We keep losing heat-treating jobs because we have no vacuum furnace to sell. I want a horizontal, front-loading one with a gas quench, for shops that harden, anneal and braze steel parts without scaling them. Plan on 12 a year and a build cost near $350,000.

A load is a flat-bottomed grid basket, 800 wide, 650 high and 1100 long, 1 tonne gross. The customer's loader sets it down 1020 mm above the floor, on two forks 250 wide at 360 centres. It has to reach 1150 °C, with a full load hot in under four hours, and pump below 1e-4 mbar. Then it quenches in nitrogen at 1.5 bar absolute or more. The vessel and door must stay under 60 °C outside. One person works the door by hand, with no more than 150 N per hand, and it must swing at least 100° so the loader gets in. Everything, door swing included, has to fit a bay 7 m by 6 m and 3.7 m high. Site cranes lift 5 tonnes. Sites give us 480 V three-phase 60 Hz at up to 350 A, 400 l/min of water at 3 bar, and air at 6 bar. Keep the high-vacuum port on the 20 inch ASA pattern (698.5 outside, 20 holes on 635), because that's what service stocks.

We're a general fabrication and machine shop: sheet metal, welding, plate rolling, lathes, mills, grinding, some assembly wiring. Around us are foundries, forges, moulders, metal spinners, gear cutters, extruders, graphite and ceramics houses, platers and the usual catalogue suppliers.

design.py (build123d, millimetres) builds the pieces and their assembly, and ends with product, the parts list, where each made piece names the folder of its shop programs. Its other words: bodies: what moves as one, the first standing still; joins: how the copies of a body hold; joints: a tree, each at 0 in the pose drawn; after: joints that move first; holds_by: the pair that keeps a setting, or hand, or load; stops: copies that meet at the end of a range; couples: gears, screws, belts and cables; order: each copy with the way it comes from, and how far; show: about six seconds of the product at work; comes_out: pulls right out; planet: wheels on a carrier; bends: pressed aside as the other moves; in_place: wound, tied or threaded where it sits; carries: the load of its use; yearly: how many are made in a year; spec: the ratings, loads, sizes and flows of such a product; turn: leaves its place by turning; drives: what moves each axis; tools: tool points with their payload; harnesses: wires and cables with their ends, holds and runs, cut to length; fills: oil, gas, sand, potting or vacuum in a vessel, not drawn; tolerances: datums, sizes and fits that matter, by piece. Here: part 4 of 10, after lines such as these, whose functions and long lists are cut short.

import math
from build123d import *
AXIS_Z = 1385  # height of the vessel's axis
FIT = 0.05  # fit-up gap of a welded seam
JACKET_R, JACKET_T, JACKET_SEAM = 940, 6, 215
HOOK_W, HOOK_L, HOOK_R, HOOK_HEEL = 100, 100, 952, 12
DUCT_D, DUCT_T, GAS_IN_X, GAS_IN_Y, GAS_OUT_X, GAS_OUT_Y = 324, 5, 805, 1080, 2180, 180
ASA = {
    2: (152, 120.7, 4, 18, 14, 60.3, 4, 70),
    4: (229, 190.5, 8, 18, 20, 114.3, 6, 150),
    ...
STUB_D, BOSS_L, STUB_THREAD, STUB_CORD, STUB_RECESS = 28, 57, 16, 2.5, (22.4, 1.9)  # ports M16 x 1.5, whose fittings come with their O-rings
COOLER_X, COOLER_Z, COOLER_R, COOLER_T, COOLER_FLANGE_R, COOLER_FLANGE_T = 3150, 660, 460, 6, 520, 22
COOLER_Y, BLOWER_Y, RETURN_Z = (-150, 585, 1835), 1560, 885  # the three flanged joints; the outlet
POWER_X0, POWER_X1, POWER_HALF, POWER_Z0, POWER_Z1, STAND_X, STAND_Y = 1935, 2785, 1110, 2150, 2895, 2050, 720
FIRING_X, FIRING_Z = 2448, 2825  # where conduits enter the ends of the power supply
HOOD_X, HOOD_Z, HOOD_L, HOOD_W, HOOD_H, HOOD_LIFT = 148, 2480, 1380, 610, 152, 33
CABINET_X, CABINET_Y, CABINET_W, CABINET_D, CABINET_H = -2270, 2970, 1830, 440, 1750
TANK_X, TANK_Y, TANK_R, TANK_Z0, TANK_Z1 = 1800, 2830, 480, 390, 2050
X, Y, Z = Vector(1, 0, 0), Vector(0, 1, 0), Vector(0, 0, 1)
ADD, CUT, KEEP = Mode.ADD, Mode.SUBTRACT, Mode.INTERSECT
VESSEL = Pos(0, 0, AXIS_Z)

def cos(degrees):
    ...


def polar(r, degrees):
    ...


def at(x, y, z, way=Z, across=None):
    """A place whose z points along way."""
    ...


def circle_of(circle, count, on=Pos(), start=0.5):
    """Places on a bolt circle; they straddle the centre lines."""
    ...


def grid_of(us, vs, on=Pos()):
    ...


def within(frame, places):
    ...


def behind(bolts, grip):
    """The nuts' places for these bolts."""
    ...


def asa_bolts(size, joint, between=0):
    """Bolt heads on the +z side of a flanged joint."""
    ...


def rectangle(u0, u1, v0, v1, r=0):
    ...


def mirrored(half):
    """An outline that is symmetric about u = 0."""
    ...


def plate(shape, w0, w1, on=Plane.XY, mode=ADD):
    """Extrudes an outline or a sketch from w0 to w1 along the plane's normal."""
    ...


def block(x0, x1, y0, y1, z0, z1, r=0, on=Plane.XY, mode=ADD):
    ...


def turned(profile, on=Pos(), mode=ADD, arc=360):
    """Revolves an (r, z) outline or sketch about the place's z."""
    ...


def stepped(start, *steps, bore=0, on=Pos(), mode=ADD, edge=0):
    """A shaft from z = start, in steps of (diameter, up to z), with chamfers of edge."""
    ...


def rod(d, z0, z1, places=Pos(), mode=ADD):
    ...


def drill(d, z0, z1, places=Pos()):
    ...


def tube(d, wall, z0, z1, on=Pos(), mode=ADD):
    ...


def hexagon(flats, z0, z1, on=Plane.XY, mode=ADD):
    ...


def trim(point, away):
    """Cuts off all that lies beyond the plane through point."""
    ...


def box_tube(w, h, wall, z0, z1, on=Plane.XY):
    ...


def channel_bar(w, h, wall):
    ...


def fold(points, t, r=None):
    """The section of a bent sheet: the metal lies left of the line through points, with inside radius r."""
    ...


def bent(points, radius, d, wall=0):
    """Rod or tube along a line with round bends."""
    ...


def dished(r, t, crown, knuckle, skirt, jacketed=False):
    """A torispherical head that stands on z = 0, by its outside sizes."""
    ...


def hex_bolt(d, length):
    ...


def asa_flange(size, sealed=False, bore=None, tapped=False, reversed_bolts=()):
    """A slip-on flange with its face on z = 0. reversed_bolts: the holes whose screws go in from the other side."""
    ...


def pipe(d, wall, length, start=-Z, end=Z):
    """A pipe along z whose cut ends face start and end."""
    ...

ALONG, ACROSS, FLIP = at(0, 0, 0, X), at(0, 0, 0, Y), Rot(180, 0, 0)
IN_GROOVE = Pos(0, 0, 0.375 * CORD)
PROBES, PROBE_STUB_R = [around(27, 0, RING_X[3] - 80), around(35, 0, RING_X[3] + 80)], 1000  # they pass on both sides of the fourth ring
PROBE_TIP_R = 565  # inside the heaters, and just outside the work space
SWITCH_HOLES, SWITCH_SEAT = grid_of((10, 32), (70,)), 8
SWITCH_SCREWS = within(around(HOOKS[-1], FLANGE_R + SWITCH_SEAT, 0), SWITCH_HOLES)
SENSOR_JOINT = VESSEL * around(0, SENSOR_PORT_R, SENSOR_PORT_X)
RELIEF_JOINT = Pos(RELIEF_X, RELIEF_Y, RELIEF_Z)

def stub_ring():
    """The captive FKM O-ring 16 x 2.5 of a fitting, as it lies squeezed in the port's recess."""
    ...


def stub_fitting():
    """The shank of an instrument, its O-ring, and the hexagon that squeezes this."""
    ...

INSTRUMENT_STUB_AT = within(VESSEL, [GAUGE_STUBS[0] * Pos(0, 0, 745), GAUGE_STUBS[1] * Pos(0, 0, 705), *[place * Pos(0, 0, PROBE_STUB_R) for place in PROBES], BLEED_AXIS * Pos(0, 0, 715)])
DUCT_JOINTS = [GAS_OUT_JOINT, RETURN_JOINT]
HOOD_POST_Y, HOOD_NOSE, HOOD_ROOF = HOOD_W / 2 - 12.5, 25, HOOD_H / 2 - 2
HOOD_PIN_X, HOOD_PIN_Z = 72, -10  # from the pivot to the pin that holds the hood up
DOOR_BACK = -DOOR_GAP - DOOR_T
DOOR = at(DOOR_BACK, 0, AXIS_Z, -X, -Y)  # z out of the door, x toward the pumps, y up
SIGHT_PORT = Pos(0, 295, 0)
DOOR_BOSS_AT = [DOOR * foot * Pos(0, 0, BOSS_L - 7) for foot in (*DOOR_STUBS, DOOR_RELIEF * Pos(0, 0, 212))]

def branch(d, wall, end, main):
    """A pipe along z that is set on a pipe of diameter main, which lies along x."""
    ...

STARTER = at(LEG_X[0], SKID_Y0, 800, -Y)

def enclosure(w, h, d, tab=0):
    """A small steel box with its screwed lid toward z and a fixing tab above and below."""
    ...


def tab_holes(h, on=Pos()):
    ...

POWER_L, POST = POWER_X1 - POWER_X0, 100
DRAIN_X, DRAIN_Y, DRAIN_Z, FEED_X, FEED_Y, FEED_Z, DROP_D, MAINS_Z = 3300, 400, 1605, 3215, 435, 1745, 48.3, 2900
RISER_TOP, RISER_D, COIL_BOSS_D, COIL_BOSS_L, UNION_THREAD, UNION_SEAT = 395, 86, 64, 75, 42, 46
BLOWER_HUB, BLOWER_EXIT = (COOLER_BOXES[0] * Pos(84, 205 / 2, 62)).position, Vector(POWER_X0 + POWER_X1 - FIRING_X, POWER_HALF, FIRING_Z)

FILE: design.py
def make_return_riser():
    return pipe(DUCT_D, DUCT_T, AXIS_Z - RETURN_Z, X - Z, Z - Y)


def make_return_leg():
    return pipe(DUCT_D, DUCT_T, BLOWER_Y - GAS_IN_Y, end=Z + X)


DUCT_SCREW_AT = [bolt for joint in DUCT_JOINTS for bolt in asa_bolts(12, joint)]


# ---------------------------------------------------------------- water manifolds and gas tank

MANIFOLD_END, FEED_VALVE_Y, BACKFILL_Y, BACKFILL_Z, TANK_DOME = 930, 310, 2000, 2480, 255
# Cooling circuits: hose size, and the places of their ports along the feed and the drain manifold
CIRCUITS = {"Terminal": (16, 490, 720), "Pump": (14, 550, 200), "Jacket": (32, 630, 640), "Door": (16, 720, 560), "Transformer": (22, 800, 290), "Piston pump": (14, 385, 340)}
# Each watched circuit drains through an orifice. Its switch reads the pressure before it: 0.8 bar at full flow, none if a hose is blocked, 3 bar if the drain is shut
ORIFICES, COIL_ORIFICE = {"Terminal": 4, "Pump": 4.5, "Jacket": 14, "Door": 7, "Transformer": 7}, 22
RETURN_L, RETURN_TAP, DROP_TAP_Z = 90, 72, 1215
DROP_TAPS = [at(DRAIN_X, DRAIN_Y - DROP_D / 2, DROP_TAP_Z, -Y), at(FEED_X, FEED_Y + DROP_D / 2, DROP_TAP_Z, Y)]
TANK_HEAD = (TANK_R, 6, 770, 150, 25)  # radius, wall, crown, knuckle, skirt


def water_drop(top, main, side):
    """From a manifold down to a union of the quench coil, with a tapping for a water switch."""
    with BuildPart() as piece:
        add(branch(DROP_D, 4, top - COOLER_Z - RISER_TOP - COIL_BOSS_L - UNION_SEAT, main))
        drill(3, 0, DROP_D, at(0, 0, top - DROP_TAP_Z, side))
    return piece.part


def make_drain_drop():
    return water_drop(DRAIN_Z, 88.9, -X)


def make_feed_drop():
    return water_drop(FEED_Z, 60.3, X)


def make_drain_manifold():
    with BuildPart() as piece:
        bent([(0, MANIFOLD_END, 0), (0, 20, 0), (0, 20, MAINS_Z - DRAIN_Z)], 135, 88.9, 5.5)
        drill(COIL_ORIFICE, -60, 0, Pos(0, DRAIN_Y, 0))
        for name, (d, _, y) in CIRCUITS.items():
            drill(ORIFICES.get(name, d - 6), 0, 60, at(0, y, 0, -X))
    return piece.part


def make_return_nipple():
    """A return hose ends on it, and a water switch's tube on its side."""
    with BuildPart() as piece:
        add(branch(34, 9, RETURN_L, 88.9))
        drill(3, 0, 20, at(0, 0, RETURN_TAP, -Y))
    return piece.part


RETURN_NIPPLE_AT = [at(DRAIN_X, CIRCUITS[name][2], DRAIN_Z, -X) for name in ORIFICES]


def make_drain_cap():
    with BuildPart() as piece:
        rod(102, -30, 12)
        drill(88.9 + 2 * FIT, -30, 0)
    return piece.part


def make_drain_union():
    with BuildPart() as piece:
        rod(108, -55, 55)
        hexagon(120, -20, 20)
        drill(88.9 + 2 * FIT, -55, 55)
    return piece.part


def make_feed_manifold():
    with BuildPart() as piece:
        tube(60.3, 4, FEED_VALVE_Y + 40, MANIFOLD_END)
        drill(DROP_D - 8, 0, 60, at(0, 0, FEED_Y, Y))
        for d, y, _ in CIRCUITS.values():
            drill(d - 6, 0, 60, at(0, 0, y, -X))
    return piece.part


def make_feed_cap():
    with BuildPart() as piece:
        rod(72, -25, 10)
        drill(60.3 + 2 * FIT, -25, 0)
    return piece.part


def make_water_valve():
    with BuildPart() as piece:
        stepped(-65, (80, -35), (96, 35), (80, 65), on=ACROSS)
        stepped(0, (66, 105), (84, 125), (40, 190), (14, 290))
        tube(130, 14, 282, 296)
        for a in (0, 60, 120):
            block(-55, 55, -5, 5, 284, 294, on=Rot(0, 0, a))
        stepped(-65, (60.4, -40), (52, 40), (60.4, 65), on=ACROSS, mode=CUT)
    return piece.part


def make_feed_riser():
    with BuildPart() as piece:
        bent([(0, FEED_VALVE_Y - 40, 0), (0, 95, 0), (0, 95, MAINS_Z - FEED_Z)], 95, 60.3, 4)
    return piece.part


FLOW_PLATE = at(DRAIN_X + DROP_D / 2 + 6, DRAIN_Y, 1365, X)
SWITCH_TABS, SWITCH_TAB_T = grid_of((-30, 30), (53,)), 6.5


def pressure_switch():
    """Its back lies on z = 0, and its port points down."""
    with BuildPart() as piece:
        block(-48, 48, -43, 43, 0, 82, 8)
        block(-32, 32, -24, 24, 82, 86, 3)
        block(-40, 40, 40, 62, 0, SWITCH_TAB_T, 4)
        stepped(40, (38, 92), (20, 112), (12, 150), on=at(0, 0, 40, -Y))
        rod(28, 45, 80, at(0, 10, 50, -X))
        drill(6.6, 0, SWITCH_TAB_T, SWITCH_TABS)
    return piece.part


def make_flow_switch_plate():
    with BuildPart() as piece:
        block(-125, 125, -20, 68, -6, 0, 4)
        drill(6, -6, 0, [Pos(x, 0, 0) * tab for x in (-68, 68) for tab in SWITCH_TABS])
    return piece.part


def make_tank_shell():
    with BuildPart() as piece:
        tube(2 * TANK_R, 6, 0, TANK_Z1 - TANK_Z0, Rot(0, 0, 90))
    return piece.part


def make_tank_head():
    with BuildPart() as piece:
        dished(*TANK_HEAD)
        drill(DROP_D, 0, TANK_R)
    return piece.part


TANK_HEAD_AT = [at(TANK_X, TANK_Y, TANK_Z0, -Z), Pos(TANK_X, TANK_Y, TANK_Z1)]


def make_tank_filling_valve():
    with BuildPart() as piece:
        stepped(0, (DROP_D, 30), (30, 50), (44, 100))
        rod(26, 0, 60, at(0, 0, 75, X))
        stepped(0, (14, 40), (100, 80), on=at(0, 0, 75, -X))  # the tank's gauge
        drill(90, 77, 80, at(0, 0, 75, -X))
    return piece.part


def make_tank_leg():
    with BuildPart() as piece:
        plate(channel_bar(50, 120, 7), 0, 640, Pos(0, -60, 0))
    return piece.part


TANK_LEG_AT = circle_of(2 * TANK_R, 3, Pos(TANK_X, TANK_Y, 12), -0.25)


TANK_FOOT_AT = TANK_LEG_AT

BACKFILL = at(TANK_X, BACKFILL_Y, BACKFILL_Z, Y, -X)
STOP_VALVE_Y, SAFETY_VALVE_Y = BACKFILL_Y + 160, TANK_Y - 220


def make_tank_safety_valve():
    """Nothing can shut it off from the tank."""
    with BuildPart() as piece:
        stepped(15, (26.9, 50), (56, 120), (44, 200), (26, 235))
        hexagon(41, 50, 66)
        rod(44, 0, 60, at(0, 0, 92, Y))
        drill(20, 15, 60)
        drill(34, 30, 60, at(0, 0, 92, Y))
    return piece.part


def make_tank_stop_valve():
    """It is locked shut before anyone works in the vessel."""
    with BuildPart() as piece:
        stepped(-120, (DROP_D, -55), (76, 55))
        rod(24, 0, 70, ACROSS)
        block(-12, 12, 70, 75, -15, 170, 2)
        stepped(-120, (38, 40), (DROP_D + 0.1, 55), mode=CUT)
    return piece.part


def make_tank_pipe():
    with BuildPart() as piece:
        bent([(0, 0, TANK_Z1 + TANK_DOME - BACKFILL_Z), (0, 0, 0), (0, STOP_VALVE_Y + 40 - TANK_Y, 0)], 100, DROP_D, 4)
        drill(26.9 + 2 * FIT, 0, DROP_D, Pos(0, SAFETY_VALVE_Y - TANK_Y, 0))
    return piece.part


def make_backfill_pipe():
    with BuildPart() as piece:
        bent([(0, BACKFILL_Y - BLOWER_Y - 40, 0), (0, 0, 0), (0, 0, RETURN_Z + DUCT_D / 2 - BACKFILL_Z - 10)], 100, DROP_D, 4)
    return piece.part


# ---------------------------------------------------------------- power supply and terminal hood

POWER = Pos((POWER_X0 + POWER_X1) / 2, 0, POWER_Z0)
POWER_FLOOR, POWER_LID_T, SWITCHGEAR_BASE = 8, 3, 9
POWER_LID_HALF = POWER_HALF + POWER_LID_T + 0.5  # the skirts that are screwed lie close to the walls
TRANSFORMERS, TRANSFORMER_FEET = grid_of((0,), (-700, 0, 700), Pos(0, 0, POWER_FLOOR)), grid_of((-230, 230), (-200, 200))
HOSE_HOLES = grid_of((0,), (-1065, 1065))
BOX_LUG, SECONDARIES = 45, [at(-290, y, 400, -Z) for y in (-60, 60)]
SWITCHGEAR, SWITCHGEAR_FEET = grid_of((338,), (350, 850, -570), Pos(0, 0, POWER_FLOOR)), grid_of((0,), (-125, 125))  # heat contactor, blower starter, main breaker
MAINS_HOLE, EARTH_SCREWS, POWER_LID_EYES = Pos(338, -1020, 0), grid_of((200,), (-1030, 1030), Pos(0, 0, POWER_FLOOR)), [Pos()]


def tray(w, h, depth, t):
    """A sheet on z = 0 with its four edges folded up; the corners are relieved, and closed to a welding gap."""
    relief = 3 * t
    plate(fold([(-w / 2, depth), (-w / 2, 0), (w / 2, 0), (w / 2, depth)], t, t), relief - h / 2, h / 2 - relief, Plane.XZ)
    plate(fold([(-h / 2, depth), (-h / 2, 0), (h / 2, 0), (h / 2, depth)], t, t), relief - w / 2, w / 2 - relief, Plane.YZ)
    for turn in (Rot(), Rot(0, 0, 180)):
        block(w / 2 - t, w / 2, t - h / 2, h / 2 - t, relief, depth, on=turn)
        block(t + 0.3 - w / 2, w / 2 - t - 0.3, h / 2 - t, h / 2, relief, depth, on=turn)


def make_power_floor():
    with BuildPart() as piece:
        block(-POWER_L / 2, POWER_L / 2, -POWER_HALF, POWER_HALF, 0, POWER_FLOOR, 5)
        drill(12, -POWER_FLOOR, 0, [unit * foot for units, feet in ((TRANSFORMERS, TRANSFORMER_FEET), (SWITCHGEAR, SWITCHGEAR_FEET)) for unit in units for foot in feet] + EARTH_SCREWS)
        drill(63, 0, POWER_FLOOR, MAINS_HOLE)
        drill(92, -POWER_FLOOR, 0, SWITCHGEAR[2])
        drill(50, 0, POWER_FLOOR, HOSE_HOLES)
        for y, half in ((-890, 120), (-290, 180), (290, 180), (890, 120)):
            block(-385, -270, y - half, y + half, 0, POWER_FLOOR, 10, mode=CUT)
    return piece.part


def make_transformer():
    with BuildPart() as piece:
        block(-255, 255, -225, 225, 0, 10, 8)
        block(-75, 75, -250, 250, 10, 520)
        for y in (-130, 130):
            block(-160, 160, y - 124, y + 124, 110, 420, 50)
        block(-150, 150, -180, 180, 520, 680, 6)
        for bar in SECONDARIES:
            block(-30, 135, -30, 30, -12, 0, on=bar)
            block(-24, 24, -24, 24, 0, BOX_LUG, 3, bar)
        drill(13.5, 0, 10, TRANSFORMER_FEET)
    return piece.part


TRANSFORMER_AT = within(POWER, TRANSFORMERS)


TRANSFORMER_SCREW_AT = [unit * Pos(0, 0, 10) * foot for unit in TRANSFORMER_AT for foot in TRANSFORMER_FEET]


def three_pole_case(pitch):
    half = 1.5 * pitch + 2.5
    block(-half - 2, half + 2, -145, 145, 0, SWITCHGEAR_BASE, 6)
    block(-half, half, -100, 100, 8, 150, 6)
    block(-half, half, -42, 42, 150, 200, 6)
    for x in (-pitch / 2, pitch / 2):
        block(x - 1.5, x + 1.5, -100, 100, 150, 165)
    drill(13.5, 0, SWITCHGEAR_BASE, SWITCHGEAR_FEET)


POLE_PITCHES = (45, 30, 45)


def make_contactor():
    with BuildPart() as piece:
        three_pole_case(POLE_PITCHES[0])
    return piece.part


def make_blower_starter():
    with BuildPart() as piece:
        three_pole_case(POLE_PITCHES[1])
    return piece.part


def make_main_breaker():
    """Its handle, which takes a padlock, stands through the floor."""
    with BuildPart() as piece:
        three_pole_case(POLE_PITCHES[2])
        rod(90, -POWER_FLOOR - 12, 0)
        block(-9, 9, -43, 43, -POWER_FLOOR - 45, 0, 4)
        drill(9, -10, 10, at(0, 28, -POWER_FLOOR - 32, X))
    return piece.part


def make_mains_gland():
    with BuildPart() as piece:
        stepped(-12, (63, 0), (66, 38))
        hexagon(70, 0, 10)
        drill(48, -12, 38)
    return piece.part


SWITCHGEAR_AT = within(POWER, SWITCHGEAR)
SWITCHGEAR_SCREW_AT = [unit * Pos(0, 0, SWITCHGEAR_BASE) * foot for unit in SWITCHGEAR_AT for foot in SWITCHGEAR_FEET]
EARTH_SCREW_AT = within(POWER, EARTH_SCREWS)  # on bare spots of the steel floor, one for the mains and one for the blower


def make_power_wall():
    top = POWER_Z1 - POWER_Z0 - POWER_FLOOR - POWER_LID_T
    with BuildPart() as piece:
        plate(fold([(POWER_L / 2, 2.5 - POWER_HALF), (POWER_L / 2, POWER_HALF), (-POWER_L / 2, POWER_HALF)], 2.5, 2.5), 0, top)
        block(-POWER_L, POWER_L, POWER_HALF - 10, POWER_HALF, top - POWER_LID_T, top, mode=CUT)  # room for the lid's bend
        drill(6, -5, 5, [at(x, POWER_HALF, POWER_Z1 - POWER_Z0 - POWER_FLOOR - 20, Y) for x in (-300, 300)])
        drill(36, -5, 5, (POWER * Pos(0, 0, POWER_FLOOR)).inverse() * at(*BLOWER_EXIT, Y))
    return piece.part


POWER_WALL_AT = [POWER * Pos(0, 0, POWER_FLOOR) * Rot(0, 0, turn) for turn in (0, 180)]


def make_power_lid():
    with BuildPart() as piece:
        tray(POWER_L + 4 * POWER_LID_T, 2 * POWER_LID_HALF, 34, POWER_LID_T)
        drill(7, -10, 10, [at(x, y, 20, Y) for x in (-300, 300) for y in (-POWER_HALF, POWER_HALF)])
    return piece.part


POWER_LID_SCREW_AT = [POWER * at(x, side * POWER_LID_HALF, POWER_Z1 - POWER_Z0 - 20, Y * side) for x in (-300, 300) for side in (-1, 1)]
POWER_EYE_AT = within(POWER * Pos(0, 0, POWER_Z1 - POWER_Z0), POWER_LID_EYES)

HOOD = Pos(HOOD_X, 0, HOOD_Z) * Rot(0, -HOOD_LIFT, 0)


def make_terminal_hood():
    with BuildPart() as piece:
        plate(fold([(HOOD_W / 2, -HOOD_H / 2), (HOOD_W / 2, HOOD_H / 2), (-HOOD_W / 2, HOOD_H / 2), (-HOOD_W / 2, -HOOD_H / 2)], 2, 2), -HOOD_NOSE, HOOD_L - HOOD_NOSE, Plane.YZ)
        drill(12.4, -HOOD_W, HOOD_W, ACROSS)
        drill(10.3, 0, HOOD_W, Rot(0, HOOD_LIFT, 0) * at(HOOD_PIN_X, 0, HOOD_PIN_Z, Y))
    return piece.part


def make_hood_end():
    with BuildPart() as piece:
        block(-HOOD_W / 2, HOOD_W / 2, -HOOD_H / 2, HOOD_H / 2, 0, 2, 4)
    return piece.part


HOOD_PIN = at(HOOD_X + HOOD_PIN_X, HOOD_W / 2 + 0.3, HOOD_Z + HOOD_PIN_Z, Y)


def make_hood_pin():
    with BuildPart() as piece:
        stepped(-22, (10, 0), (16, 10), (30, 20), edge=1.5)
    return piece.part


HOOD_PIVOT_AT = [at(HOOD_X, side * (HOOD_W / 2 + 0.3), HOOD_Z, Y * side) for side in (-1, 1)]


# ---------------------------------------------------------------- services on the shell

BOX_W, BOX_H, BOX_D, BOX_Y, BOX_Z = 408, 502, 172, -932, 1857  # the junction box
BOX = at(421, BOX_Y, BOX_Z, -Y)
BOX_TOP, BOX_SCREWS = BOX_Z + BOX_H / 2, grid_of((BOX_W / 2 - 14,), (-195, 195))
CONDUIT_Y, BIG_CONDUIT, SMALL_CONDUIT = -1020, 60.3, 42.4
BOX_HOLES = [at(3 - BOX_W / 2, -197, 118, -X), at(-91, BOX_H / 2, 28, Y), at(29, -BOX_H / 2, 88, -Y), at(64, -BOX_H / 2, 88, -Y), at(179, BOX_H / 2, 38, Y)]
WIREWAY, WIREWAY_L, WIREWAY_MOUTH = at(650, -1028.5, 1508, X), 700, at(134, -BOX_H / 2, 96, -Y)
WIREWAY_DROPS = [at(0, -32.5, 17 + 144 * k, -Y) for k in range(4)]
STRIP_SCREWS, TERMINAL_PITCH, BOX_STRIP = grid_of((-175, 175), (0,)), 6, Pos(-6, 0, 2)
PANEL = at(0, -JACKET_R - 6, 0, -Y)  # the service plate: its x and y are the machine's x and z
WATER_SWITCHES = [Pos(581 + 144 * k, 1335, 0) for k in range(5)]
VALVE_BANK, BANK_SCREWS, AIR_Z = Pos(440, 740, 0), grid_of((-60, 60), (-10, 395)), 648


def make_box_bracket():
    with BuildPart() as piece:
        block(BOX_Y, -600, 260, 640, 0, 8)
        drill(2 * (JACKET_R + FIT), 0, 8)
    return piece.part


BOX_BRACKET_AT = [at(x, 0, AXIS_Z, X) for x in (265, 600)]


def make_gas_bleed_valve():
    """A cross with the needle valve; above it the gas valve, and beside that the vacuum break valve. A nipple leads the gas valve's wires to the common conduit body."""
    riser, branch, vent = at(0, 0, 125, Y), at(0, 62, 125, -X), at(-160, 0, 125, Y)
    with BuildPart() as piece:
        stepped(-18, (16, 0), (22, 105), (36, 145), (20, 175), (8, 182), (30, 190))
        stub_ring()
        stepped(-70, (24, 40), (44, 88), (58, 95), (30, 102), (52, 140), (14, 148), on=riser)
        stepped(0, (20, 125), (46, 195), on=branch)
        stepped(62, (56, 92), (30, 104), (50, 150), (14, 158), on=vent)
        for flats, z0, z1, on in ((27, 0, 12, Pos()), (27, 150, 164, Pos()), (30, -62, -46, riser), (32, 24, 36, riser), (30, 70, 88, branch), (48, 181, 195, branch)):
            hexagon(flats, z0, z1, on)
        drill(20, 178, 195, branch)
        stepped(140, (24, 170), (32, 195), on=Pos(-160, 129, 0))
        rod(21, 0, 160, at(0, 124, 125, -X))
        block(-178, -142, 111, 147, 195, 290, 8)
    return piece.part


def make_junction_box():
    with BuildPart() as piece:
        tray(BOX_W - 6, BOX_H, BOX_D, 2)
        for x, d in ((28, BIG_CONDUIT), (134, SMALL_CONDUIT)):
            drill(d - 8, 0, BOX_H, at(x, 0, BOX_Y - CONDUIT_Y, Y))
        drill(22.4, -5, 5, BOX_HOLES)
        drill(58, -5, 5, WIREWAY_MOUTH)
        drill(5, -2, 0, within(BOX_STRIP, STRIP_SCREWS))
    return piece.part


def hat_rail(length):
    """Mounting rail TH 35 x 7.5 of EN 60715, along x."""
    plate(mirrored([(13.5, 0), (13.5, 6.5), (17.5, 6.5), (17.5, 7.5), (12.5, 7.5), (12.5, 1)]), -length / 2, length / 2, Plane.YZ)


def make_terminal_strip():
    with BuildPart() as piece:
        hat_rail(370)
        plate(mirrored([(25, 7.5), (25, 46), (12, 46), (12, 52)]), -162, 162, Plane.YZ)
        for x in range(-162, 163, 9 * TERMINAL_PITCH):
            block(x - 0.5, x + 0.5, -27, 27, 7.5, 55)
        drill(5.5, 0, 1, STRIP_SCREWS)
    return piece.part


def make_conduit_fitting():
    with BuildPart() as piece:
        stepped(-10, (22.2, 0), (28, 24))
        hexagon(30, 0, 7)
        turned([(10, -2), (11.8, -2), (11.1, -8), (10, -8)])
        stepped(-10, (16, 4), (20, 24), mode=CUT)
    return piece.part


CONDUIT_FITTING_AT = within(BOX, BOX_HOLES)
BOX_STRIP_AT = [BOX * BOX_STRIP]
BOX_STRIP_SCREW_AT = within(BOX_STRIP_AT[0] * Pos(0, 0, 1), STRIP_SCREWS)


def make_box_lip():
    with BuildPart() as piece:
        block(BOX_W / 2 - 28, BOX_W / 2 - 5, -230, 230, -4, 2)
        drill(6, -4, 2, BOX_SCREWS)
    return piece.part


def make_box_cover():
    with BuildPart() as piece:
        tray(BOX_W, BOX_H + 6, 18, 2)
        drill(7, 0, 2, BOX_SCREWS)
    return piece.part


def make_box_hinge():
    with BuildPart() as piece:
        rod(7, -230, 230, at(-3.6, 0, 0, Y))
        block(-1.5, 0, -230, 230, -20, 0)
        block(-4.5, -3, -230, 230, 0, 16)
    return piece.part


BOX_COVER_SCREW_AT = within(BOX * Pos(0, 0, BOX_D + 4), BOX_SCREWS)


def make_wireway_elbow():
    with BuildPart() as piece:
        top = BOX_Z - BOX_H / 2 - 1475
        plate([(0, 0), (137, 0), (137, 68), (85, top), (0, top)], -2, 67)
        plate([(2, 2), (137, 2), (137, 64), (83, top - 2), (83, top), (2, top)], 1.5, 63.5, mode=CUT)
    return piece.part


def make_wireway():
    with BuildPart() as piece:
        box_tube(65, 65, 2, 0, WIREWAY_L)
        drill(20, -5, 5, WIREWAY_DROPS)
    return piece.part


def make_wireway_bracket():
    with BuildPart() as piece:
        block(-996, -900, 95, 151, 0, 15)
        drill(2 * (JACKET_R + FIT), 0, 15)
    return piece.part


def make_service_plate():
    with BuildPart() as piece:
        own = VALVE_BANK.inverse()
        plate([(360, 718), (520, 718), (520, 1158), (1260, 1158), (1260, 1405), (500, 1405), (500, 1165), (360, 1165)], -6, 0, own)
        drill(6, -6, 0, BANK_SCREWS + [own * switch * tab for switch in WATER_SWITCHES for tab in SWITCH_TABS])
    return piece.part


def make_pressure_switch():
    return pressure_switch()


PRESSURE_SWITCH_AT = within(PANEL, WATER_SWITCHES) + grid_of((-68, 68), (0,), FLOW_PLATE)


def make_solenoid_bank():
    with BuildPart() as piece:
        block(-72, 72, -20, 405, 0, 3, 4)
        block(-55, 66, 0, 385, 3, 80, 4)
        for k in range(6):
            block(-88, 78, 4 + 59 * k, 56 + 59 * k, 12, 96, 6)
            block(5, 62, 16 + 59 * k, 44 + 59 * k, 96, 102, 3)
            rod(20, 96, 108, Pos(-60, 30 + 59 * k, 0))
        rod(20, 385, 428, at(8, 0, 60, Y))
        rod(18, -36, 0, [at(x, 0, 44, Y) for x in (-24, 44)])
        drill(16, 0, 20, at(10, 0, 44, Y))
        drill(6.6, 0, 3, BANK_SCREWS)
    return piece.part


SERVICE_SCREW_AT = [switch * Pos(0, 0, SWITCH_TAB_T) * tab for switch in PRESSURE_SWITCH_AT for tab in SWITCH_TABS] + within(PANEL * VALVE_BANK * Pos(0, 0, 3), BANK_SCREWS)

AIR = Pos(450, -JACKET_R - 50, AIR_Z)


def make_air_elbow():
    with BuildPart() as piece:
        bent([(0, 0, 110), (0, 0, 0), (90, 0, 0)], 32, 16, 3)
    return piece.part


def make_air_set():
    with BuildPart() as piece:
        stepped(72, (40, 130), (24, 150), (36, 195), (24, 330), (42, 400), (28, 420), on=ALONG)
        for x in (232, 284):
            block(x - 24, x + 24, -24, 24, -26, 26, 5)
            stepped(-135, (14, -120), (38, 0), (30, 60 + x - 232), on=Pos(x, 0, 0))
        rod(48, 20, 52, at(284, 0, 0, -Y))
        rod(26, 0, 95, Pos(172, 0, 0))
        for x in (72, 400):
            drill(16, x, x + 20, ALONG)
    return piece.part


def make_air_pipe():
    return pipe(16, 3, 560)


def make_air_receiver():
    with BuildPart() as piece:
        turned([(0, 0), (70, 0, 35), (70, 270, 35), (0, 270)])
        rod(145, 78, 92)
        stepped(-80, (30, -50), (18, 2))
        block(-107, -60, -5, 5, 99, 219)
    return piece.part


PROBE_PAD = at(830, -900, 1745, -Y)
PROBE_BOX = PROBE_PAD * Rot(0, 0, 90)


def make_probe_box_pad():
    _, y, z = PROBE_PAD.position - VESSEL.position
    rise = math.sqrt((JACKET_R + FIT) ** 2 - (y + 4) ** 2)
    with BuildPart() as piece:
        block(-90, 90, rise - z - 6, 30, -6, 0)
        trim((0, rise - z, -4), (0, -rise, y + 4))
        drill(6, -6, 0, tab_holes(130, Rot(0, 0, 90)))
    return piece.part


def make_probe_box():
    return enclosure(80, 130, 60)


PROBE_BOX_SCREW_AT = tab_holes(130, PROBE_BOX * Pos(0, 0, 3))


def make_thermocouple():
    with BuildPart() as piece:
        stub_fitting()
        stepped(PROBE_TIP_R - PROBE_STUB_R, (8, 0), (22, 22), (8, 75))
        block(-13, 13, -7, 7, 75, 140, 3)
    return piece.part

THERMOCOUPLE_AT = INSTRUMENT_STUB_AT[2:4]


def make_vacuum_gauge():
    with BuildPart() as piece:
        stub_fitting()
        stepped(0, (22, 75), (44, 95), (58, 150), (26, 185), (14, 225))
    return piece.part


DIAL_SOCKET = at(0, 0, 100, X)


def make_dial_gauge():
    with BuildPart() as piece:
        stub_fitting()
        rod(20, 0, 70)
        rod(16, 16, 34, DIAL_SOCKET)  # the transmitter's socket
        rod(84, -16, 16, at(0, 0, 100, X))
        drill(74, -16, -13, at(0, 0, 100, X))
    return piece.part


def make_sensor_port_cover():
    with BuildPart() as piece:
        add(asa_flange(5, bore=STUB_THREAD))
        drill(STUB_RECESS[0], ASA[5][4] - STUB_RECESS[1], ASA[5][4])
    return piece.part


SENSOR_PORT_SCREW_AT = asa_bolts(5, SENSOR_JOINT)


FEEDTHROUGH, GLAND = "vacuum feedthrough M16 for 12 thermocouple pairs, with leads and plugs", SENSOR_JOINT * Pos(0, 0, ASA[5][4])
GLAND_LEADS = [
    [(-4, 5, 30), (-4, 5, 75), (-110, -100, 60), (-185, -85, 40), (-190, 10, 20), (-178, 30, 20)],
    [(-2, -6, 30), (-2, -6, 55), (-50, -95, 45), (-25, -145, 45), (-35, -170, 45)],
    [(6, 1, 30), (6, 1, 65), (-10, -70, 55), (25, -100, 50), (28, -125, 50)],
]


PLUG_L, PLUGS = 66, [at(*end, Vector(end) - before, Z.cross(Vector(end) - before)) for *_, before, end in GLAND_LEADS]


def plug_pair(on):
    """Two thermocouple plugs side by side, each with its jack."""
    block(-24, 24, -5, 5, -1, PLUG_L - 1, on=on)
    for x in (-13, 13):
        for near, far in ((PLUG_L / 2 - 0.5, 0), (PLUG_L / 2 + 0.5, PLUG_L)):
            block(x - 12.5, x + 12.5, -6.5, 6.5, *sorted((near, far)), 3, on)
            drill(6, 5.5, 7, on * at(x, 0, (near + far) / 2, Y))


def make_sensor_gland():
    with BuildPart() as piece:
        stepped(-20, (STUB_THREAD, 0), (24, 34))
        stub_ring()
        hexagon(32, 0, 14)
        for lead in GLAND_LEADS:
            bent(lead, 14, 7)
        for plug in PLUGS:
            plug_pair(plug)
    return piece.part


RELIEF_SEAL_AT, SENSOR_SEAL_AT = ([joint * FLIP * IN_GROOVE] for joint in (RELIEF_JOINT, SENSOR_JOINT))


def make_relief_valve():
    with BuildPart() as piece:
        turned([(50, 0), (114.5, 0), (114.5, 20), (66, 20, 8), (66, 80), (92, 105, 20), (92, 160, 20), (66, 185), (66, 225, 8), (114.5, 225), (114.5, 255), (0, 255), (0, 70), (50, 70)])
        hexagon(19, 85, 106, at(0, 0, 132, -Y))  # the air port
        drill(18, 0, 20, circle_of(ASA[4][1], 8))
    return piece.part


RELIEF_SCREW_AT = asa_bolts(4, RELIEF_JOINT)


def make_door_switch():
    with BuildPart() as piece:
        block(0, 42, -20, 85, 0, 42, 4)
        block(-50, 30, -38, -4, 6, 38, 4)
        rod(10, 38, HOOK_W / 2, at(DOOR_BACK - 9, 0, 22, -Y))
        rod(24, 85, 115, at(21, 0, 22, Y))
        for d, z in ((6.6, 0), (11, SWITCH_SEAT)):
            drill(d, z, 42, SWITCH_HOLES)
    return piece.part


DOOR_SWITCH_SCREW_AT = within(VESSEL, SWITCH_SCREWS)

SIGHT = DOOR * SIGHT_PORT * Pos(0, 0, 392)


def make_sight_ring():
    with BuildPart() as piece:
        stepped(-2, (41, 0), (51, 3.9), (41, 5.9), bore=38)
    return piece.part


def make_sight_glass():
    with BuildPart() as piece:
        turned([(0, 2.5), (20.6, 2.5), (20.6, 0), (27.5, 0), (27.5, 3), (22.25, 4.4), (22.25, 18), (17, 18), (17, 12), (0, 12)])
    return piece.part


CLAMP_EARS = [at(x, 0, 0, Y) for x in (-44, 44)]


def make_sight_clamp():
    with BuildPart() as piece:
        turned([(24, -9), (36, -9), (36, 9), (24, 9), (24, 5.9), (30, 4.3), (30, -4.3), (24, -5.9)])
        for ear in CLAMP_EARS:
            block(-11, 11, -7, 7, 0, 10, 2, ear)
        trim((0, 0.5, 0), -Y)
        drill(6, 0, 10, CLAMP_EARS[0])
        drill(6.6, 0, 10, CLAMP_EARS[1])
    return piece.part


SIGHT_CLAMP_AT = [SIGHT * Pos(0, 0, 1.95) * Rot(0, 0, a) for a in (90, 270)]


SIGHT_CLAMP_SCREW_AT = [half * CLAMP_EARS[1] * Pos(0, 0, 10) for half in SIGHT_CLAMP_AT]


def make_door_water_elbow():
    with BuildPart() as piece:
        stepped(-18, (16, 0), (26, 30))
        stub_ring()
        rod(16, 0, 45, at(0, 0, 16, Y))
    return piece.part


DOOR_WATER_ELBOW_AT = [boss * Rot(0, 0, turn) for boss, turn in zip(DOOR_BOSS_AT, (0, 180))]


def make_door_relief_valve():
    with BuildPart() as piece:
        stepped(-18, (16, 0), (28, 50))
        stub_ring()
        stepped(-18, (38, 25), (56, 75), (34, 110), (20, 130), on=at(0, 0, 45, Y) * Rot(20, 0, 0))
    return piece.part


# ---------------------------------------------------------------- control cabinet

FRONT = at(CABINET_X, CABINET_Y, 0, -Y)  # x to the right, y up, z toward the operator
LEAF_X, LEAF_W, LEAF_H, LEAF_D, LEAF_Z = (455, 1365), 870, 1704, 20, 878
LEAVES = [FRONT * Pos(x, LEAF_Z, LEAF_D + 4) for x in LEAF_X]
HANDLE, HANDLE_TURN, LEAF_SWING = Pos(372, -28, 0), 90, 126
LEAF_HINGES = [leaf * at(-LEAF_W / 2 - 5, 0, -LEAF_D + 4, Y) for leaf in LEAVES]
RECORDER, PROGRAMMER, HIGH_LIMIT = Pos(-140, 540, 0), Pos(228, 628, 0), Pos(225, 333, 0)
VACUUM_METER, MIMIC, STOP_BUTTON = Pos(-50, 660, 0), Pos(-50, 362, 0), Pos(275, 675, 0)
AMMETERS, SELECTORS = grid_of((-250, -50, 150), (80,)), grid_of((-236, 136), (680,))
RECORDER_SCREWS, MIMIC_SCREWS = grid_of((-180, 180), (-155, 155)), grid_of((-250, 250), (-150, 150))
MIMIC_KEYS = grid_of((-222,), (-125, 128)) + grid_of((-108,), (-30, 10, 50)) + grid_of((0,), (-120, 10)) + grid_of((102, 225), (12,)) + grid_of((172, 220), (-90,))
ROOF_HOLES = ((625, 0), (-700, 0), (740, 120))  # for the control, signal and supply conduits, from the middle
CABINET_EYES = [at(x, CABINET_H / 2, CABINET_D / 2, Y) for x in (-860, 860)]
ROOF = Pos(CABINET_X + CABINET_W / 2, CABINET_Y + CABINET_D / 2, CABINET_H)
ROOF_METER, SOUNDER, METER_HOLE = Pos(-460, -190, 0), Pos(-70, -125, 0), Pos(-300, 130, 0)
# The mounting plate and its gear
PLATE = FRONT * Pos(CABINET_W / 2, CABINET_H / 2, 17.5 - CABINET_D)
RAIL, RAIL_L, SLOT_PITCH, WIRE_Z = Pos(240, 240, 0), 1000, 40, 30
WIRE_DUCTS, PLATE_STRIPS, CONTROL_TRANSFORMER = [RAIL * Pos(0, 160, 0), Pos(-311, 0, 0) * Rot(0, 0, 90), RAIL * Pos(0, -160, 0)], grid_of((520, -40), (560,)), Pos(200, -80, 0)
RAIL_SCREWS, RAIL_SLOT, CONTROL_FEET = grid_of((-490, 490), (0,)), (10, 5.5), grid_of((-88, 88), (0,))
# On the rail: width, height, depth, and the places along it
GEAR = {
    "Isolator": (76, 110, 90, [440]),
    "Motor starter": (45, 140, 125, [320, 240, 160, 80]),
    "Circuit breaker": (36, 86, 72, [0, -80]),
    "DC supply": (40, 125, 115, [-160]),
    "Safety relay": (22.5, 100, 115, [-240]),
    "Controller": (180, 110, 80, [-360]),
}


def cut_out(w, h, places, z0=-2, z1=0):
    for place in places:
        block(-w / 2, w / 2, -h / 2, h / 2, z0, z1, on=place, mode=CUT)


def instrument(w, h, proud, deep, margin=4):
    """A panel instrument: its bezel lies on z = 0, and its spring catches behind the 2 mm sheet."""
    block(-w / 2, w / 2, -h / 2, h / 2, 0, proud, 3)
    u, v = w / 2 - margin - 0.1, h / 2 - margin - 0.1
    block(-u, u, -v, v, -deep, 0)
    plate(mirrored([(u + 0.7, -2), (u, -10)]), -v / 3, v / 3, Plane.XZ)


def round_control(*head):
    stepped(-45, (22.2, 0), *head)
    turned([(10, -2), (11.8, -2), (11.1, -8), (10, -8)])


def cabinet_door(cut_outs):
    with BuildPart() as piece:
        tray(LEAF_W, LEAF_H, LEAF_D, 2)
        mirror(about=Plane.XY, mode=Mode.REPLACE)
        drill(22.4, -2, 0, HANDLE)
        for w, h, places in cut_outs:
            if h:
                cut_out(w, h, places)
            else:
                drill(w, -2, 0, places)
    return piece.part


def hinge_half(fixed):
    """Half a continuous hinge about z: every other knuckle, and a leaf on the frame's face or on the door's edge."""
    with BuildPart() as piece:
        for k in range(-8 + (not fixed), 8, 2):
            tube(9, 2.45, 100 * k + 0.1, 100 * k + 99.9)
            if fixed:
                block(-3, 1, -2.5, 5, 100 * k + 0.1, 100 * k + 99.9)
            else:
                block(3, 5, -6, 1, 100 * k + 0.1, 100 * k + 99.9)
        if fixed:
            rod(4, -799.9, 800)
        else:
            block(3.5, 5, -11, -5, -800, 800)
    return piece.part


def make_cabinet_body():
    with BuildPart() as piece:
        tray(CABINET_W, CABINET_H, CABINET_D, 2.5)
        drill(17, -5, 5, CABINET_EYES)
        drill(22.4, -5, 5, [at(hole.position.X, CABINET_H / 2, CABINET_D / 2 - hole.position.Y, Y) for hole in (SOUNDER, METER_HOLE)])
        for (x, y), d in zip(ROOF_HOLES, (BIG_CONDUIT, SMALL_CONDUIT, SMALL_CONDUIT)):
            drill(d - 8, -5, 5, at(x, CABINET_H / 2, CABINET_D / 2 - y, Y))
    return piece.part


def make_vacuum_readout():
    """A bench instrument on four rubber feet; its front lies on y = 0."""
    with BuildPart() as piece:
        plate(rectangle(-108, 108, 4, 88, 4), -270, 0, Plane.XZ)
        rod(16, 0, 4, grid_of((-90, 90), (20, 250)))
        block(-88, 10, 0, 2, 26, 76, mode=CUT)
        for key in grid_of((36, 62), (28, 48, 68), at(0, 0, 0, -Y)):
            block(-7, 7, -4, 4, 0, 1.5, 1, key)
    return piece.part


def make_alarm_sounder():
    with BuildPart() as piece:
        turned([(0, 0), (46, 0), (46, 38), (52, 38), (52, 66, 18), (0, 66)])
        turned([(0, -10), (11.1, -10), (11.1, -8), (11.8, -2.5), (11.1, -2.5), (11.1, 0), (0, 0)])
    return piece.part


def make_eye_nut_plate():
    with BuildPart() as piece:
        block(-30, 30, -30, 30, -22.5, -2.5)
        drill(16, -22.5, -2.5)
    return piece.part


EYE_NUT_PLATE_AT = [FRONT * Pos(CABINET_W / 2, CABINET_H / 2, -CABINET_D) * eye for eye in CABINET_EYES]


CABINET_EYE_AT = EYE_NUT_PLATE_AT


def make_plate_rail():
    with BuildPart() as piece:
        block(-850, 850, -20, 20, 0, 12)
        drill(8, 0, 12, grid_of((-800, 800), (0,)))
    return piece.part


PLATE_RAIL_AT = [FRONT * Pos(CABINET_W / 2, y, 2.5 - CABINET_D) for y in (150, 1600)]


def make_mounting_plate():
    with BuildPart() as piece:
        block(-850, 850, -760, 760, 0, 3, 5)
        drill(9, 0, 3, grid_of((-800, 800), (-725, 725)))
        for units, screws in (([RAIL, *WIRE_DUCTS], RAIL_SCREWS), (PLATE_STRIPS, STRIP_SCREWS), ([CONTROL_TRANSFORMER], CONTROL_FEET)):
            drill(5, 0, 3, [unit * screw for unit in units for screw in screws])
    return piece.part


MOUNTING_PLATE_SCREW_AT = [screw for rail in PLATE_RAIL_AT for screw in grid_of((-800, 800), (0,), rail * Pos(0, 0, 15))]


def rail_slots(t):
    """Rail and ducts are sold with slotted backs, which take up the scatter of the plate's holes."""
    with BuildSketch() as slots, Locations(*RAIL_SCREWS):
        SlotOverall(*RAIL_SLOT)
    plate(slots.sketch, 0, t, mode=CUT)


def make_mounting_rail():
    with BuildPart() as piece:
        hat_rail(RAIL_L)
        rail_slots(1)
    return piece.part


def make_wire_duct():
    with BuildPart() as piece:
        plate(mirrored([(50, 0), (50, 100), (44, 100), (44, 98), (48, 98), (48, 2)]), -RAIL_L / 2, RAIL_L / 2, Plane.YZ)
        with Locations((0, 0, 62)), GridLocations(SLOT_PITCH, 0, RAIL_L // SLOT_PITCH, 1):
            Box(24, 100, 100, mode=CUT)
        rail_slots(2)
    return piece.part


def rail_case(name):
    """A case that snaps on the rail, with its terminals above and below; gives the place of its face."""
    w, h, d, _ = GEAR[name]
    plate(mirrored([(h / 2, 2), (h / 2, d - 22), (h / 4, d - 22), (h / 4, d)]), -w / 2, w / 2, Plane.YZ)
    plate(mirrored([(17.6, 2), (16.9, 6.5), (17.55, 6.5), (17.55, 7.5)]), -w, w, Plane.YZ, CUT)
    return Pos(0, 0, d)


def on_rail(name):
    return grid_of(GEAR[name][3], (0,), PLATE * RAIL)


BUSBAR_FEED, BUSBAR_TAP = at(280, 18, WIRE_Z, Y), at(120, 18, WIRE_Z, Y)
BUSBAR = PLATE * RAIL * Pos(0, GEAR["Motor starter"][1] / 2, 0)
STARTER_CLAMPS = [at(u, 0, WIRE_Z, Y) for u in (-14, 0, 14)]


def make_starter_busbar():
    """A comb whose pins latch in the starters' push-in line terminals."""
    with BuildPart() as piece:
        starters = GEAR["Motor starter"][3]
        block(min(starters) - 22, max(starters) + 22, 0, 14, WIRE_Z - 12, WIRE_Z + 12)
        for terminal in (BUSBAR_FEED, BUSBAR_TAP):
            block(-24, 24, -14, 14, -17, 0, 2, terminal)
        pins = [Pos(u, 0, 0) * clamp for u in starters for clamp in STARTER_CLAMPS]
        rod(4, -10, 0, pins)
        rod(4.8, -10, -7, pins)
    return piece.part


def make_isolator():
    with BuildPart() as piece:
        face = rail_case("Isolator")
        rod(44, 0, 6, face)
        block(-6, 6, -26, 26, 6, 24, 3, face)
    return piece.part


def make_motor_starter():
    with BuildPart() as piece:
        face = rail_case("Motor starter")
        rod(28, 0, 8, face * Pos(0, 16, 0))
        block(-12, 12, -26, -14, 0, 3, on=face)
        for clamp in within(Pos(0, GEAR["Motor starter"][1] / 2, 0), STARTER_CLAMPS):
            stepped(-11, (5, -7), (4.1, 0), on=clamp, mode=CUT)
    return piece.part


def make_circuit_breaker():
    with BuildPart() as piece:
        block(-15, 15, 0, 8, 0, 10, on=rail_case("Circuit breaker"))
    return piece.part


def make_dc_supply():
    with BuildPart() as piece:
        rod(5, 0, 1, rail_case("DC supply"))
    return piece.part


def make_safety_relay():
    with BuildPart() as piece:
        rod(3, 0, 1, grid_of((0,), (-10, 0, 10), rail_case("Safety relay")))
    return piece.part


def make_controller():
    with BuildPart() as piece:
        cut_out(60, 36, [rail_case("Controller") * Pos(-45, 0, 0)])
    return piece.part


def make_control_transformer():
    with BuildPart() as piece:
        block(-100, 100, -50, 50, 0, 3, 5)
        block(-75, 75, -45, 45, 3, 135)
        block(-48, 48, -65, 65, 15, 110, 12)
        drill(5.5, 0, 3, CONTROL_FEET)
    return piece.part


ISOLATOR_AT, MOTOR_STARTER_AT, CIRCUIT_BREAKER_AT, DC_SUPPLY_AT, SAFETY_RELAY_AT, CONTROLLER_AT = map(on_rail, GEAR)
WIRE_DUCT_AT, PLATE_STRIP_AT = within(PLATE, WIRE_DUCTS), within(PLATE, PLATE_STRIPS)
GEAR_SCREW_AT = [
    PLATE * unit * Pos(0, 0, t) * screw
    for units, screws, t in (([RAIL], RAIL_SCREWS, 1), (WIRE_DUCTS, RAIL_SCREWS, 2), (PLATE_STRIPS, STRIP_SCREWS, 1), ([CONTROL_TRANSFORMER], CONTROL_FEET, 3))
    for unit in units
    for screw in screws
]


def make_cabinet_front():
    with BuildPart() as piece:
        block(0, CABINET_W, 0, CABINET_H, 0, 3, 3)
        for x in LEAF_X:
            block(x - LEAF_W / 2 + 25, x + LEAF_W / 2 - 25, 55, CABINET_H - 50, 0, 3, 10, mode=CUT)
    return piece.part


LEAF_HINGE, LATCH = "weld-on continuous hinge 1600, pin 4", "lever handle with cam latch"


def make_cabinet_hinge():
    return hinge_half(True)


CABINET_HINGE_AT = LEAF_HINGES


def make_cabinet_hinge_leaf():
    return hinge_half(False)


CABINET_HINGE_LEAF_AT = LEAF_HINGES


def make_latch_housing():
    with BuildPart() as piece:
        stepped(-20, (22.2, 0), (52, 10), bore=12.1)
        turned([(10, -2), (11.8, -2), (11.1, -8), (10, -8)])
    return piece.part


LATCH_HOUSING_AT = [leaf * HANDLE for leaf in LEAVES]


def make_cabinet_handle():
    with BuildPart() as piece:
        stepped(-LEAF_D - 4.2, (12, 10.1), (32, 42))
        block(-12, 12, -150, 0, 28, 42, 6, Rot(0, 0, -24))
        drill(6, -30, -10)
    return piece.part


CABINET_HANDLE_AT = LATCH_HOUSING_AT


BRIDGE_H = 7


def make_tie_bridge():
    """A cable tie goes under it, and holds a bundle beside a door's hinge."""
    with BuildPart() as piece:
        plate(fold(mirrored([(-26, 0), (-12, 0), (-12, BRIDGE_H - 1)]), 1), -6, 6, Plane.XZ)
    return piece.part


ROOF_BRIDGES = [FRONT * at(x - 350, CABINET_H - 2.5, -150, -Y, Z) for x in LEAF_X]
DOOR_BRIDGES = [leaf * at(-350, 300, -2, -Z, Y) for leaf in LEAVES]
WALL_BRIDGE, RECORDER_BRIDGE = FRONT * at(2.5, 1100, -220, X, Y), LEAVES[0] * at(-280, 60, -2, -Z)
BODY_BRIDGES, LEAF_BRIDGES = [*ROOF_BRIDGES, WALL_BRIDGE], ([DOOR_BRIDGES[0], RECORDER_BRIDGE], DOOR_BRIDGES[1:])


def make_latch_cam():
    with BuildPart() as piece:
        block(-12, 52, -11, 11, -4, 0, 5)
        drill(6.4, -4, 0)
    return piece.part


LATCH_CAM_AT = [place * Pos(0, 0, -LEAF_D - 4.2) for place in LATCH_HOUSING_AT]


CAM_SCREW_AT = behind(LATCH_CAM_AT, 4)


def make_left_cabinet_door():
    return cabinet_door([(320, 290, [RECORDER]), (5, 0, within(RECORDER, RECORDER_SCREWS)), (184, 136, [PROGRAMMER]), (92, 92, [HIGH_LIMIT])])


def make_recorder_plate():
    with BuildPart() as piece:
        block(-192, 192, -166, 166, -2, 0, 3)
        cut_out(280, 280, [Pos()])
        drill(5.5, -2, 0, RECORDER_SCREWS)
    return piece.part


RECORDER_SCREW_AT = within(LEAVES[0] * RECORDER * Pos(0, 0, 2), RECORDER_SCREWS)


def make_recorder():
    with BuildPart() as piece:
        instrument(288, 288, 26, 200)
        block(-118, 118, -68, 118, 23, 26, mode=CUT)
        block(-118, 118, -128, -74, 24.5, 26, mode=CUT)
        rod(30, 24, 28, Pos(92, -100, 0))
    return piece.part


def make_programmer():
    with BuildPart() as piece:
        instrument(192, 144, 18, 170)
        block(-84, 22, -36, 60, 16, 18, mode=CUT)
        for key in grid_of((44, 60, 76), range(-45, 56, 20)):
            block(-6, 6, -7, 7, 18, 20, on=key)
    return piece.part


def make_high_limit_unit():
    with BuildPart() as piece:
        instrument(100, 100, 14, 110)
        block(-40, 40, -8, 40, 12, 14, mode=CUT)
        rod(12, 14, 16, grid_of((-33, -11, 11, 33), (-28,)))
    return piece.part


def make_right_cabinet_door():
    return cabinet_door([(480, 290, [MIMIC]), (5, 0, within(MIMIC, MIMIC_SCREWS)), (232, 86, [VACUUM_METER]), (98, 84, AMMETERS), (22.4, 0, [*SELECTORS, STOP_BUTTON])])


def make_mimic_panel():
    with BuildPart() as piece:
        block(-260, 260, -160, 160, -2, 0, 3)
        cut_out(26, 24, MIMIC_KEYS)
        cut_out(270, 24, [Pos(0, 128, 0)])
        drill(5.5, -2, 0, MIMIC_SCREWS)
    return piece.part


MIMIC_SCREW_AT = within(LEAVES[1] * MIMIC * Pos(0, 0, 2), MIMIC_SCREWS)


def make_mimic_key():
    with BuildPart() as piece:
        instrument(34, 32, 10, 40)
    return piece.part


MIMIC_KEY_AT = within(LEAVES[1] * MIMIC * Pos(0, 0, 2), MIMIC_KEYS)


def make_alarm_lamps():
    with BuildPart() as piece:
        instrument(278, 32, 6, 40)
        for lamp in grid_of(range(-117, 118, 39), (0,)):
            block(-15, 15, -12, 12, 6, 11, on=lamp)
    return piece.part


def make_vacuum_controller():
    with BuildPart() as piece:
        instrument(240, 94, 10, 160)
        block(-95, 45, -14, 30, 8, 10, mode=CUT)
        rod(12, 10, 12, circle_of(36, 4, Pos(80, 2, 0), 0))
    return piece.part


def make_ammeter():
    with BuildPart() as piece:
        instrument(106, 92, 14, 50)
        block(-53, 53, -46, -12, 14, 19, 3)
    return piece.part


AMMETER_AT = within(LEAVES[1], AMMETERS)


def make_selector_switch():
    with BuildPart() as piece:
        round_control((38, 12))
        block(-5, 5, -18, 18, 12, 30, 2)
    return piece.part


SELECTOR_SWITCH_AT = within(LEAVES[1], SELECTORS)


def make_stop_button():
    with BuildPart() as piece:
        round_control((34, 20), (55, 36))
    return piece.part


# ---------------------------------------------------------------- conduits

RISER_L = FIRING_Z - SMALL_CONDUIT - BOX_TOP
ROOF_Y, RUN_X, RUN_Z = CABINET_Y + CABINET_D / 2, -10, (2480, CABINET_H + RISER_L + 3 * SMALL_CONDUIT)
BIG_ELL = Pos(449, CONDUIT_Y, RUN_Z[0]) * Rot(0, 0, 131)
SMALL_ELL = Pos(555, CONDUIT_Y, FIRING_Z) * Rot(0, 0, -5)


def conduit_body(d):
    """A cast pull elbow: one hub points down, the other along x."""
    with BuildPart() as piece:
        plate(rectangle(-0.8 * d, 0.8 * d, -2.9 * d, 0.8 * d, 0.4 * d), -0.7 * d, 0.7 * d, Plane.XZ)
        rod(1.25 * d, -3.7 * d, 0)
        rod(1.25 * d, 0, 1.8 * d, ALONG)
        back = at(-0.8 * d, 0, -1.05 * d, -X)
        block(-0.6 * d, 0.6 * d, -1.4 * d, 1.4 * d, 0, 4, 0.4 * d, back)  # cover
        rod(9, 4, 7, grid_of((0,), (-1.15 * d, 1.15 * d), back))
        plate(rectangle(-0.3 * d, 0.3 * d, -2.2 * d, 0.1 * d, 0.1 * d), -0.7 * d - 1.5, 0.7 * d + 1.5, Plane.XZ)
        drill(d + 2 * FIT, -3.7 * d, -3 * d)
        drill(d + 2 * FIT, d, 1.8 * d, ALONG)
        block(-0.6 * d, 0.6 * d, -0.5 * d, 0.5 * d, -2.7 * d, 0.6 * d, mode=CUT)
        drill(d - 8, -3 * d, 0)
        drill(d - 8, 0, d, ALONG)
    return piece.part


def overhead_way(start, d, end):
    """From above the junction box over the door to the elbow above the cabinet."""
    return [start, start + Vector(*polar((RUN_X - start.X) / cos(131), 131)), Vector(RUN_X, ROOF_Y, start.Z), end.position + X * d]


def overhead_run(start, d, end):
    bent([point - start for point in overhead_way(start, d, end)], 250, d, 3)


BIG_START, SMALL_START = (BIG_ELL * Pos(BIG_CONDUIT, 0, 0)).position, (BIG_ELL * Pos(310, 0, RUN_Z[1] - RUN_Z[0])).position
BIG_DROP, SMALL_DROP = (Pos(CABINET_X + CABINET_W / 2 + x, ROOF_Y, z) for (x, _), z in zip(ROOF_HOLES, RUN_Z))


def make_big_conduit_body():
    return conduit_body(BIG_CONDUIT)


BIG_CONDUIT_BODY_AT = [BIG_ELL, BIG_DROP]


def make_small_conduit_body():
    return conduit_body(SMALL_CONDUIT)


SMALL_CONDUIT_BODY_AT = [SMALL_ELL * at(0, 0, 0, -X, -Z), SMALL_DROP]


def make_control_riser():
    return pipe(BIG_CONDUIT, 3, RUN_Z[0] - 3 * BIG_CONDUIT - BOX_TOP)


def make_control_conduit():
    with BuildPart() as piece:
        overhead_run(BIG_START, BIG_CONDUIT, BIG_DROP)
    return piece.part


def make_control_drop():
    return pipe(BIG_CONDUIT, 3, RUN_Z[0] - 3 * BIG_CONDUIT - CABINET_H)


def make_conduit_spacer():
    with BuildPart() as piece:
        rod(25, BIG_CONDUIT / 2, RUN_Z[1] - RUN_Z[0] - SMALL_CONDUIT / 2)
    return piece.part


CONDUIT_SPACER_AT = [BIG_ELL * Pos(450, 0, 0), Pos(RUN_X, 1100, RUN_Z[0])]


def make_signal_conduit():
    with BuildPart() as piece:
        overhead_run(SMALL_START, SMALL_CONDUIT, SMALL_DROP)
    return piece.part


def make_conduit_riser():
    return pipe(SMALL_CONDUIT, 3, RISER_L)


CONDUIT_RISER_AT = [Pos(SMALL_ELL.position.X, CONDUIT_Y, BOX_TOP), *[Pos(CABINET_X + CABINET_W / 2 + x, ROOF_Y + y, CABINET_H) for x, y in ROOF_HOLES[1:]]]


def make_firing_conduit():
    with BuildPart() as piece:
        end = polar((FIRING_X - SMALL_ELL.position.X) / cos(5), -5)
        bent([(*polar(3 * SMALL_CONDUIT, -5), 0), (*end, 0), (end[0], -POWER_HALF - CONDUIT_Y, 0)], 64, SMALL_CONDUIT, 3)
    return piece.part


SKID_HUB, SKID_BEND = STARTER.position + Vector(-25, -45, 64), 80


def make_skid_conduit():
    with BuildPart() as piece:
        bent([(0, 0, 0), (-SKID_BEND, 0, 0), (-SKID_BEND, 780, 0)], 68, 33.7, 3)
    return piece.part


# ---------------------------------------------------------------- stock parts that serve in several places


def make_hex_screw_m10x20():
    return hex_bolt(10, 20)


def make_hex_screw_m12x30():
    return hex_bolt(12, 30)
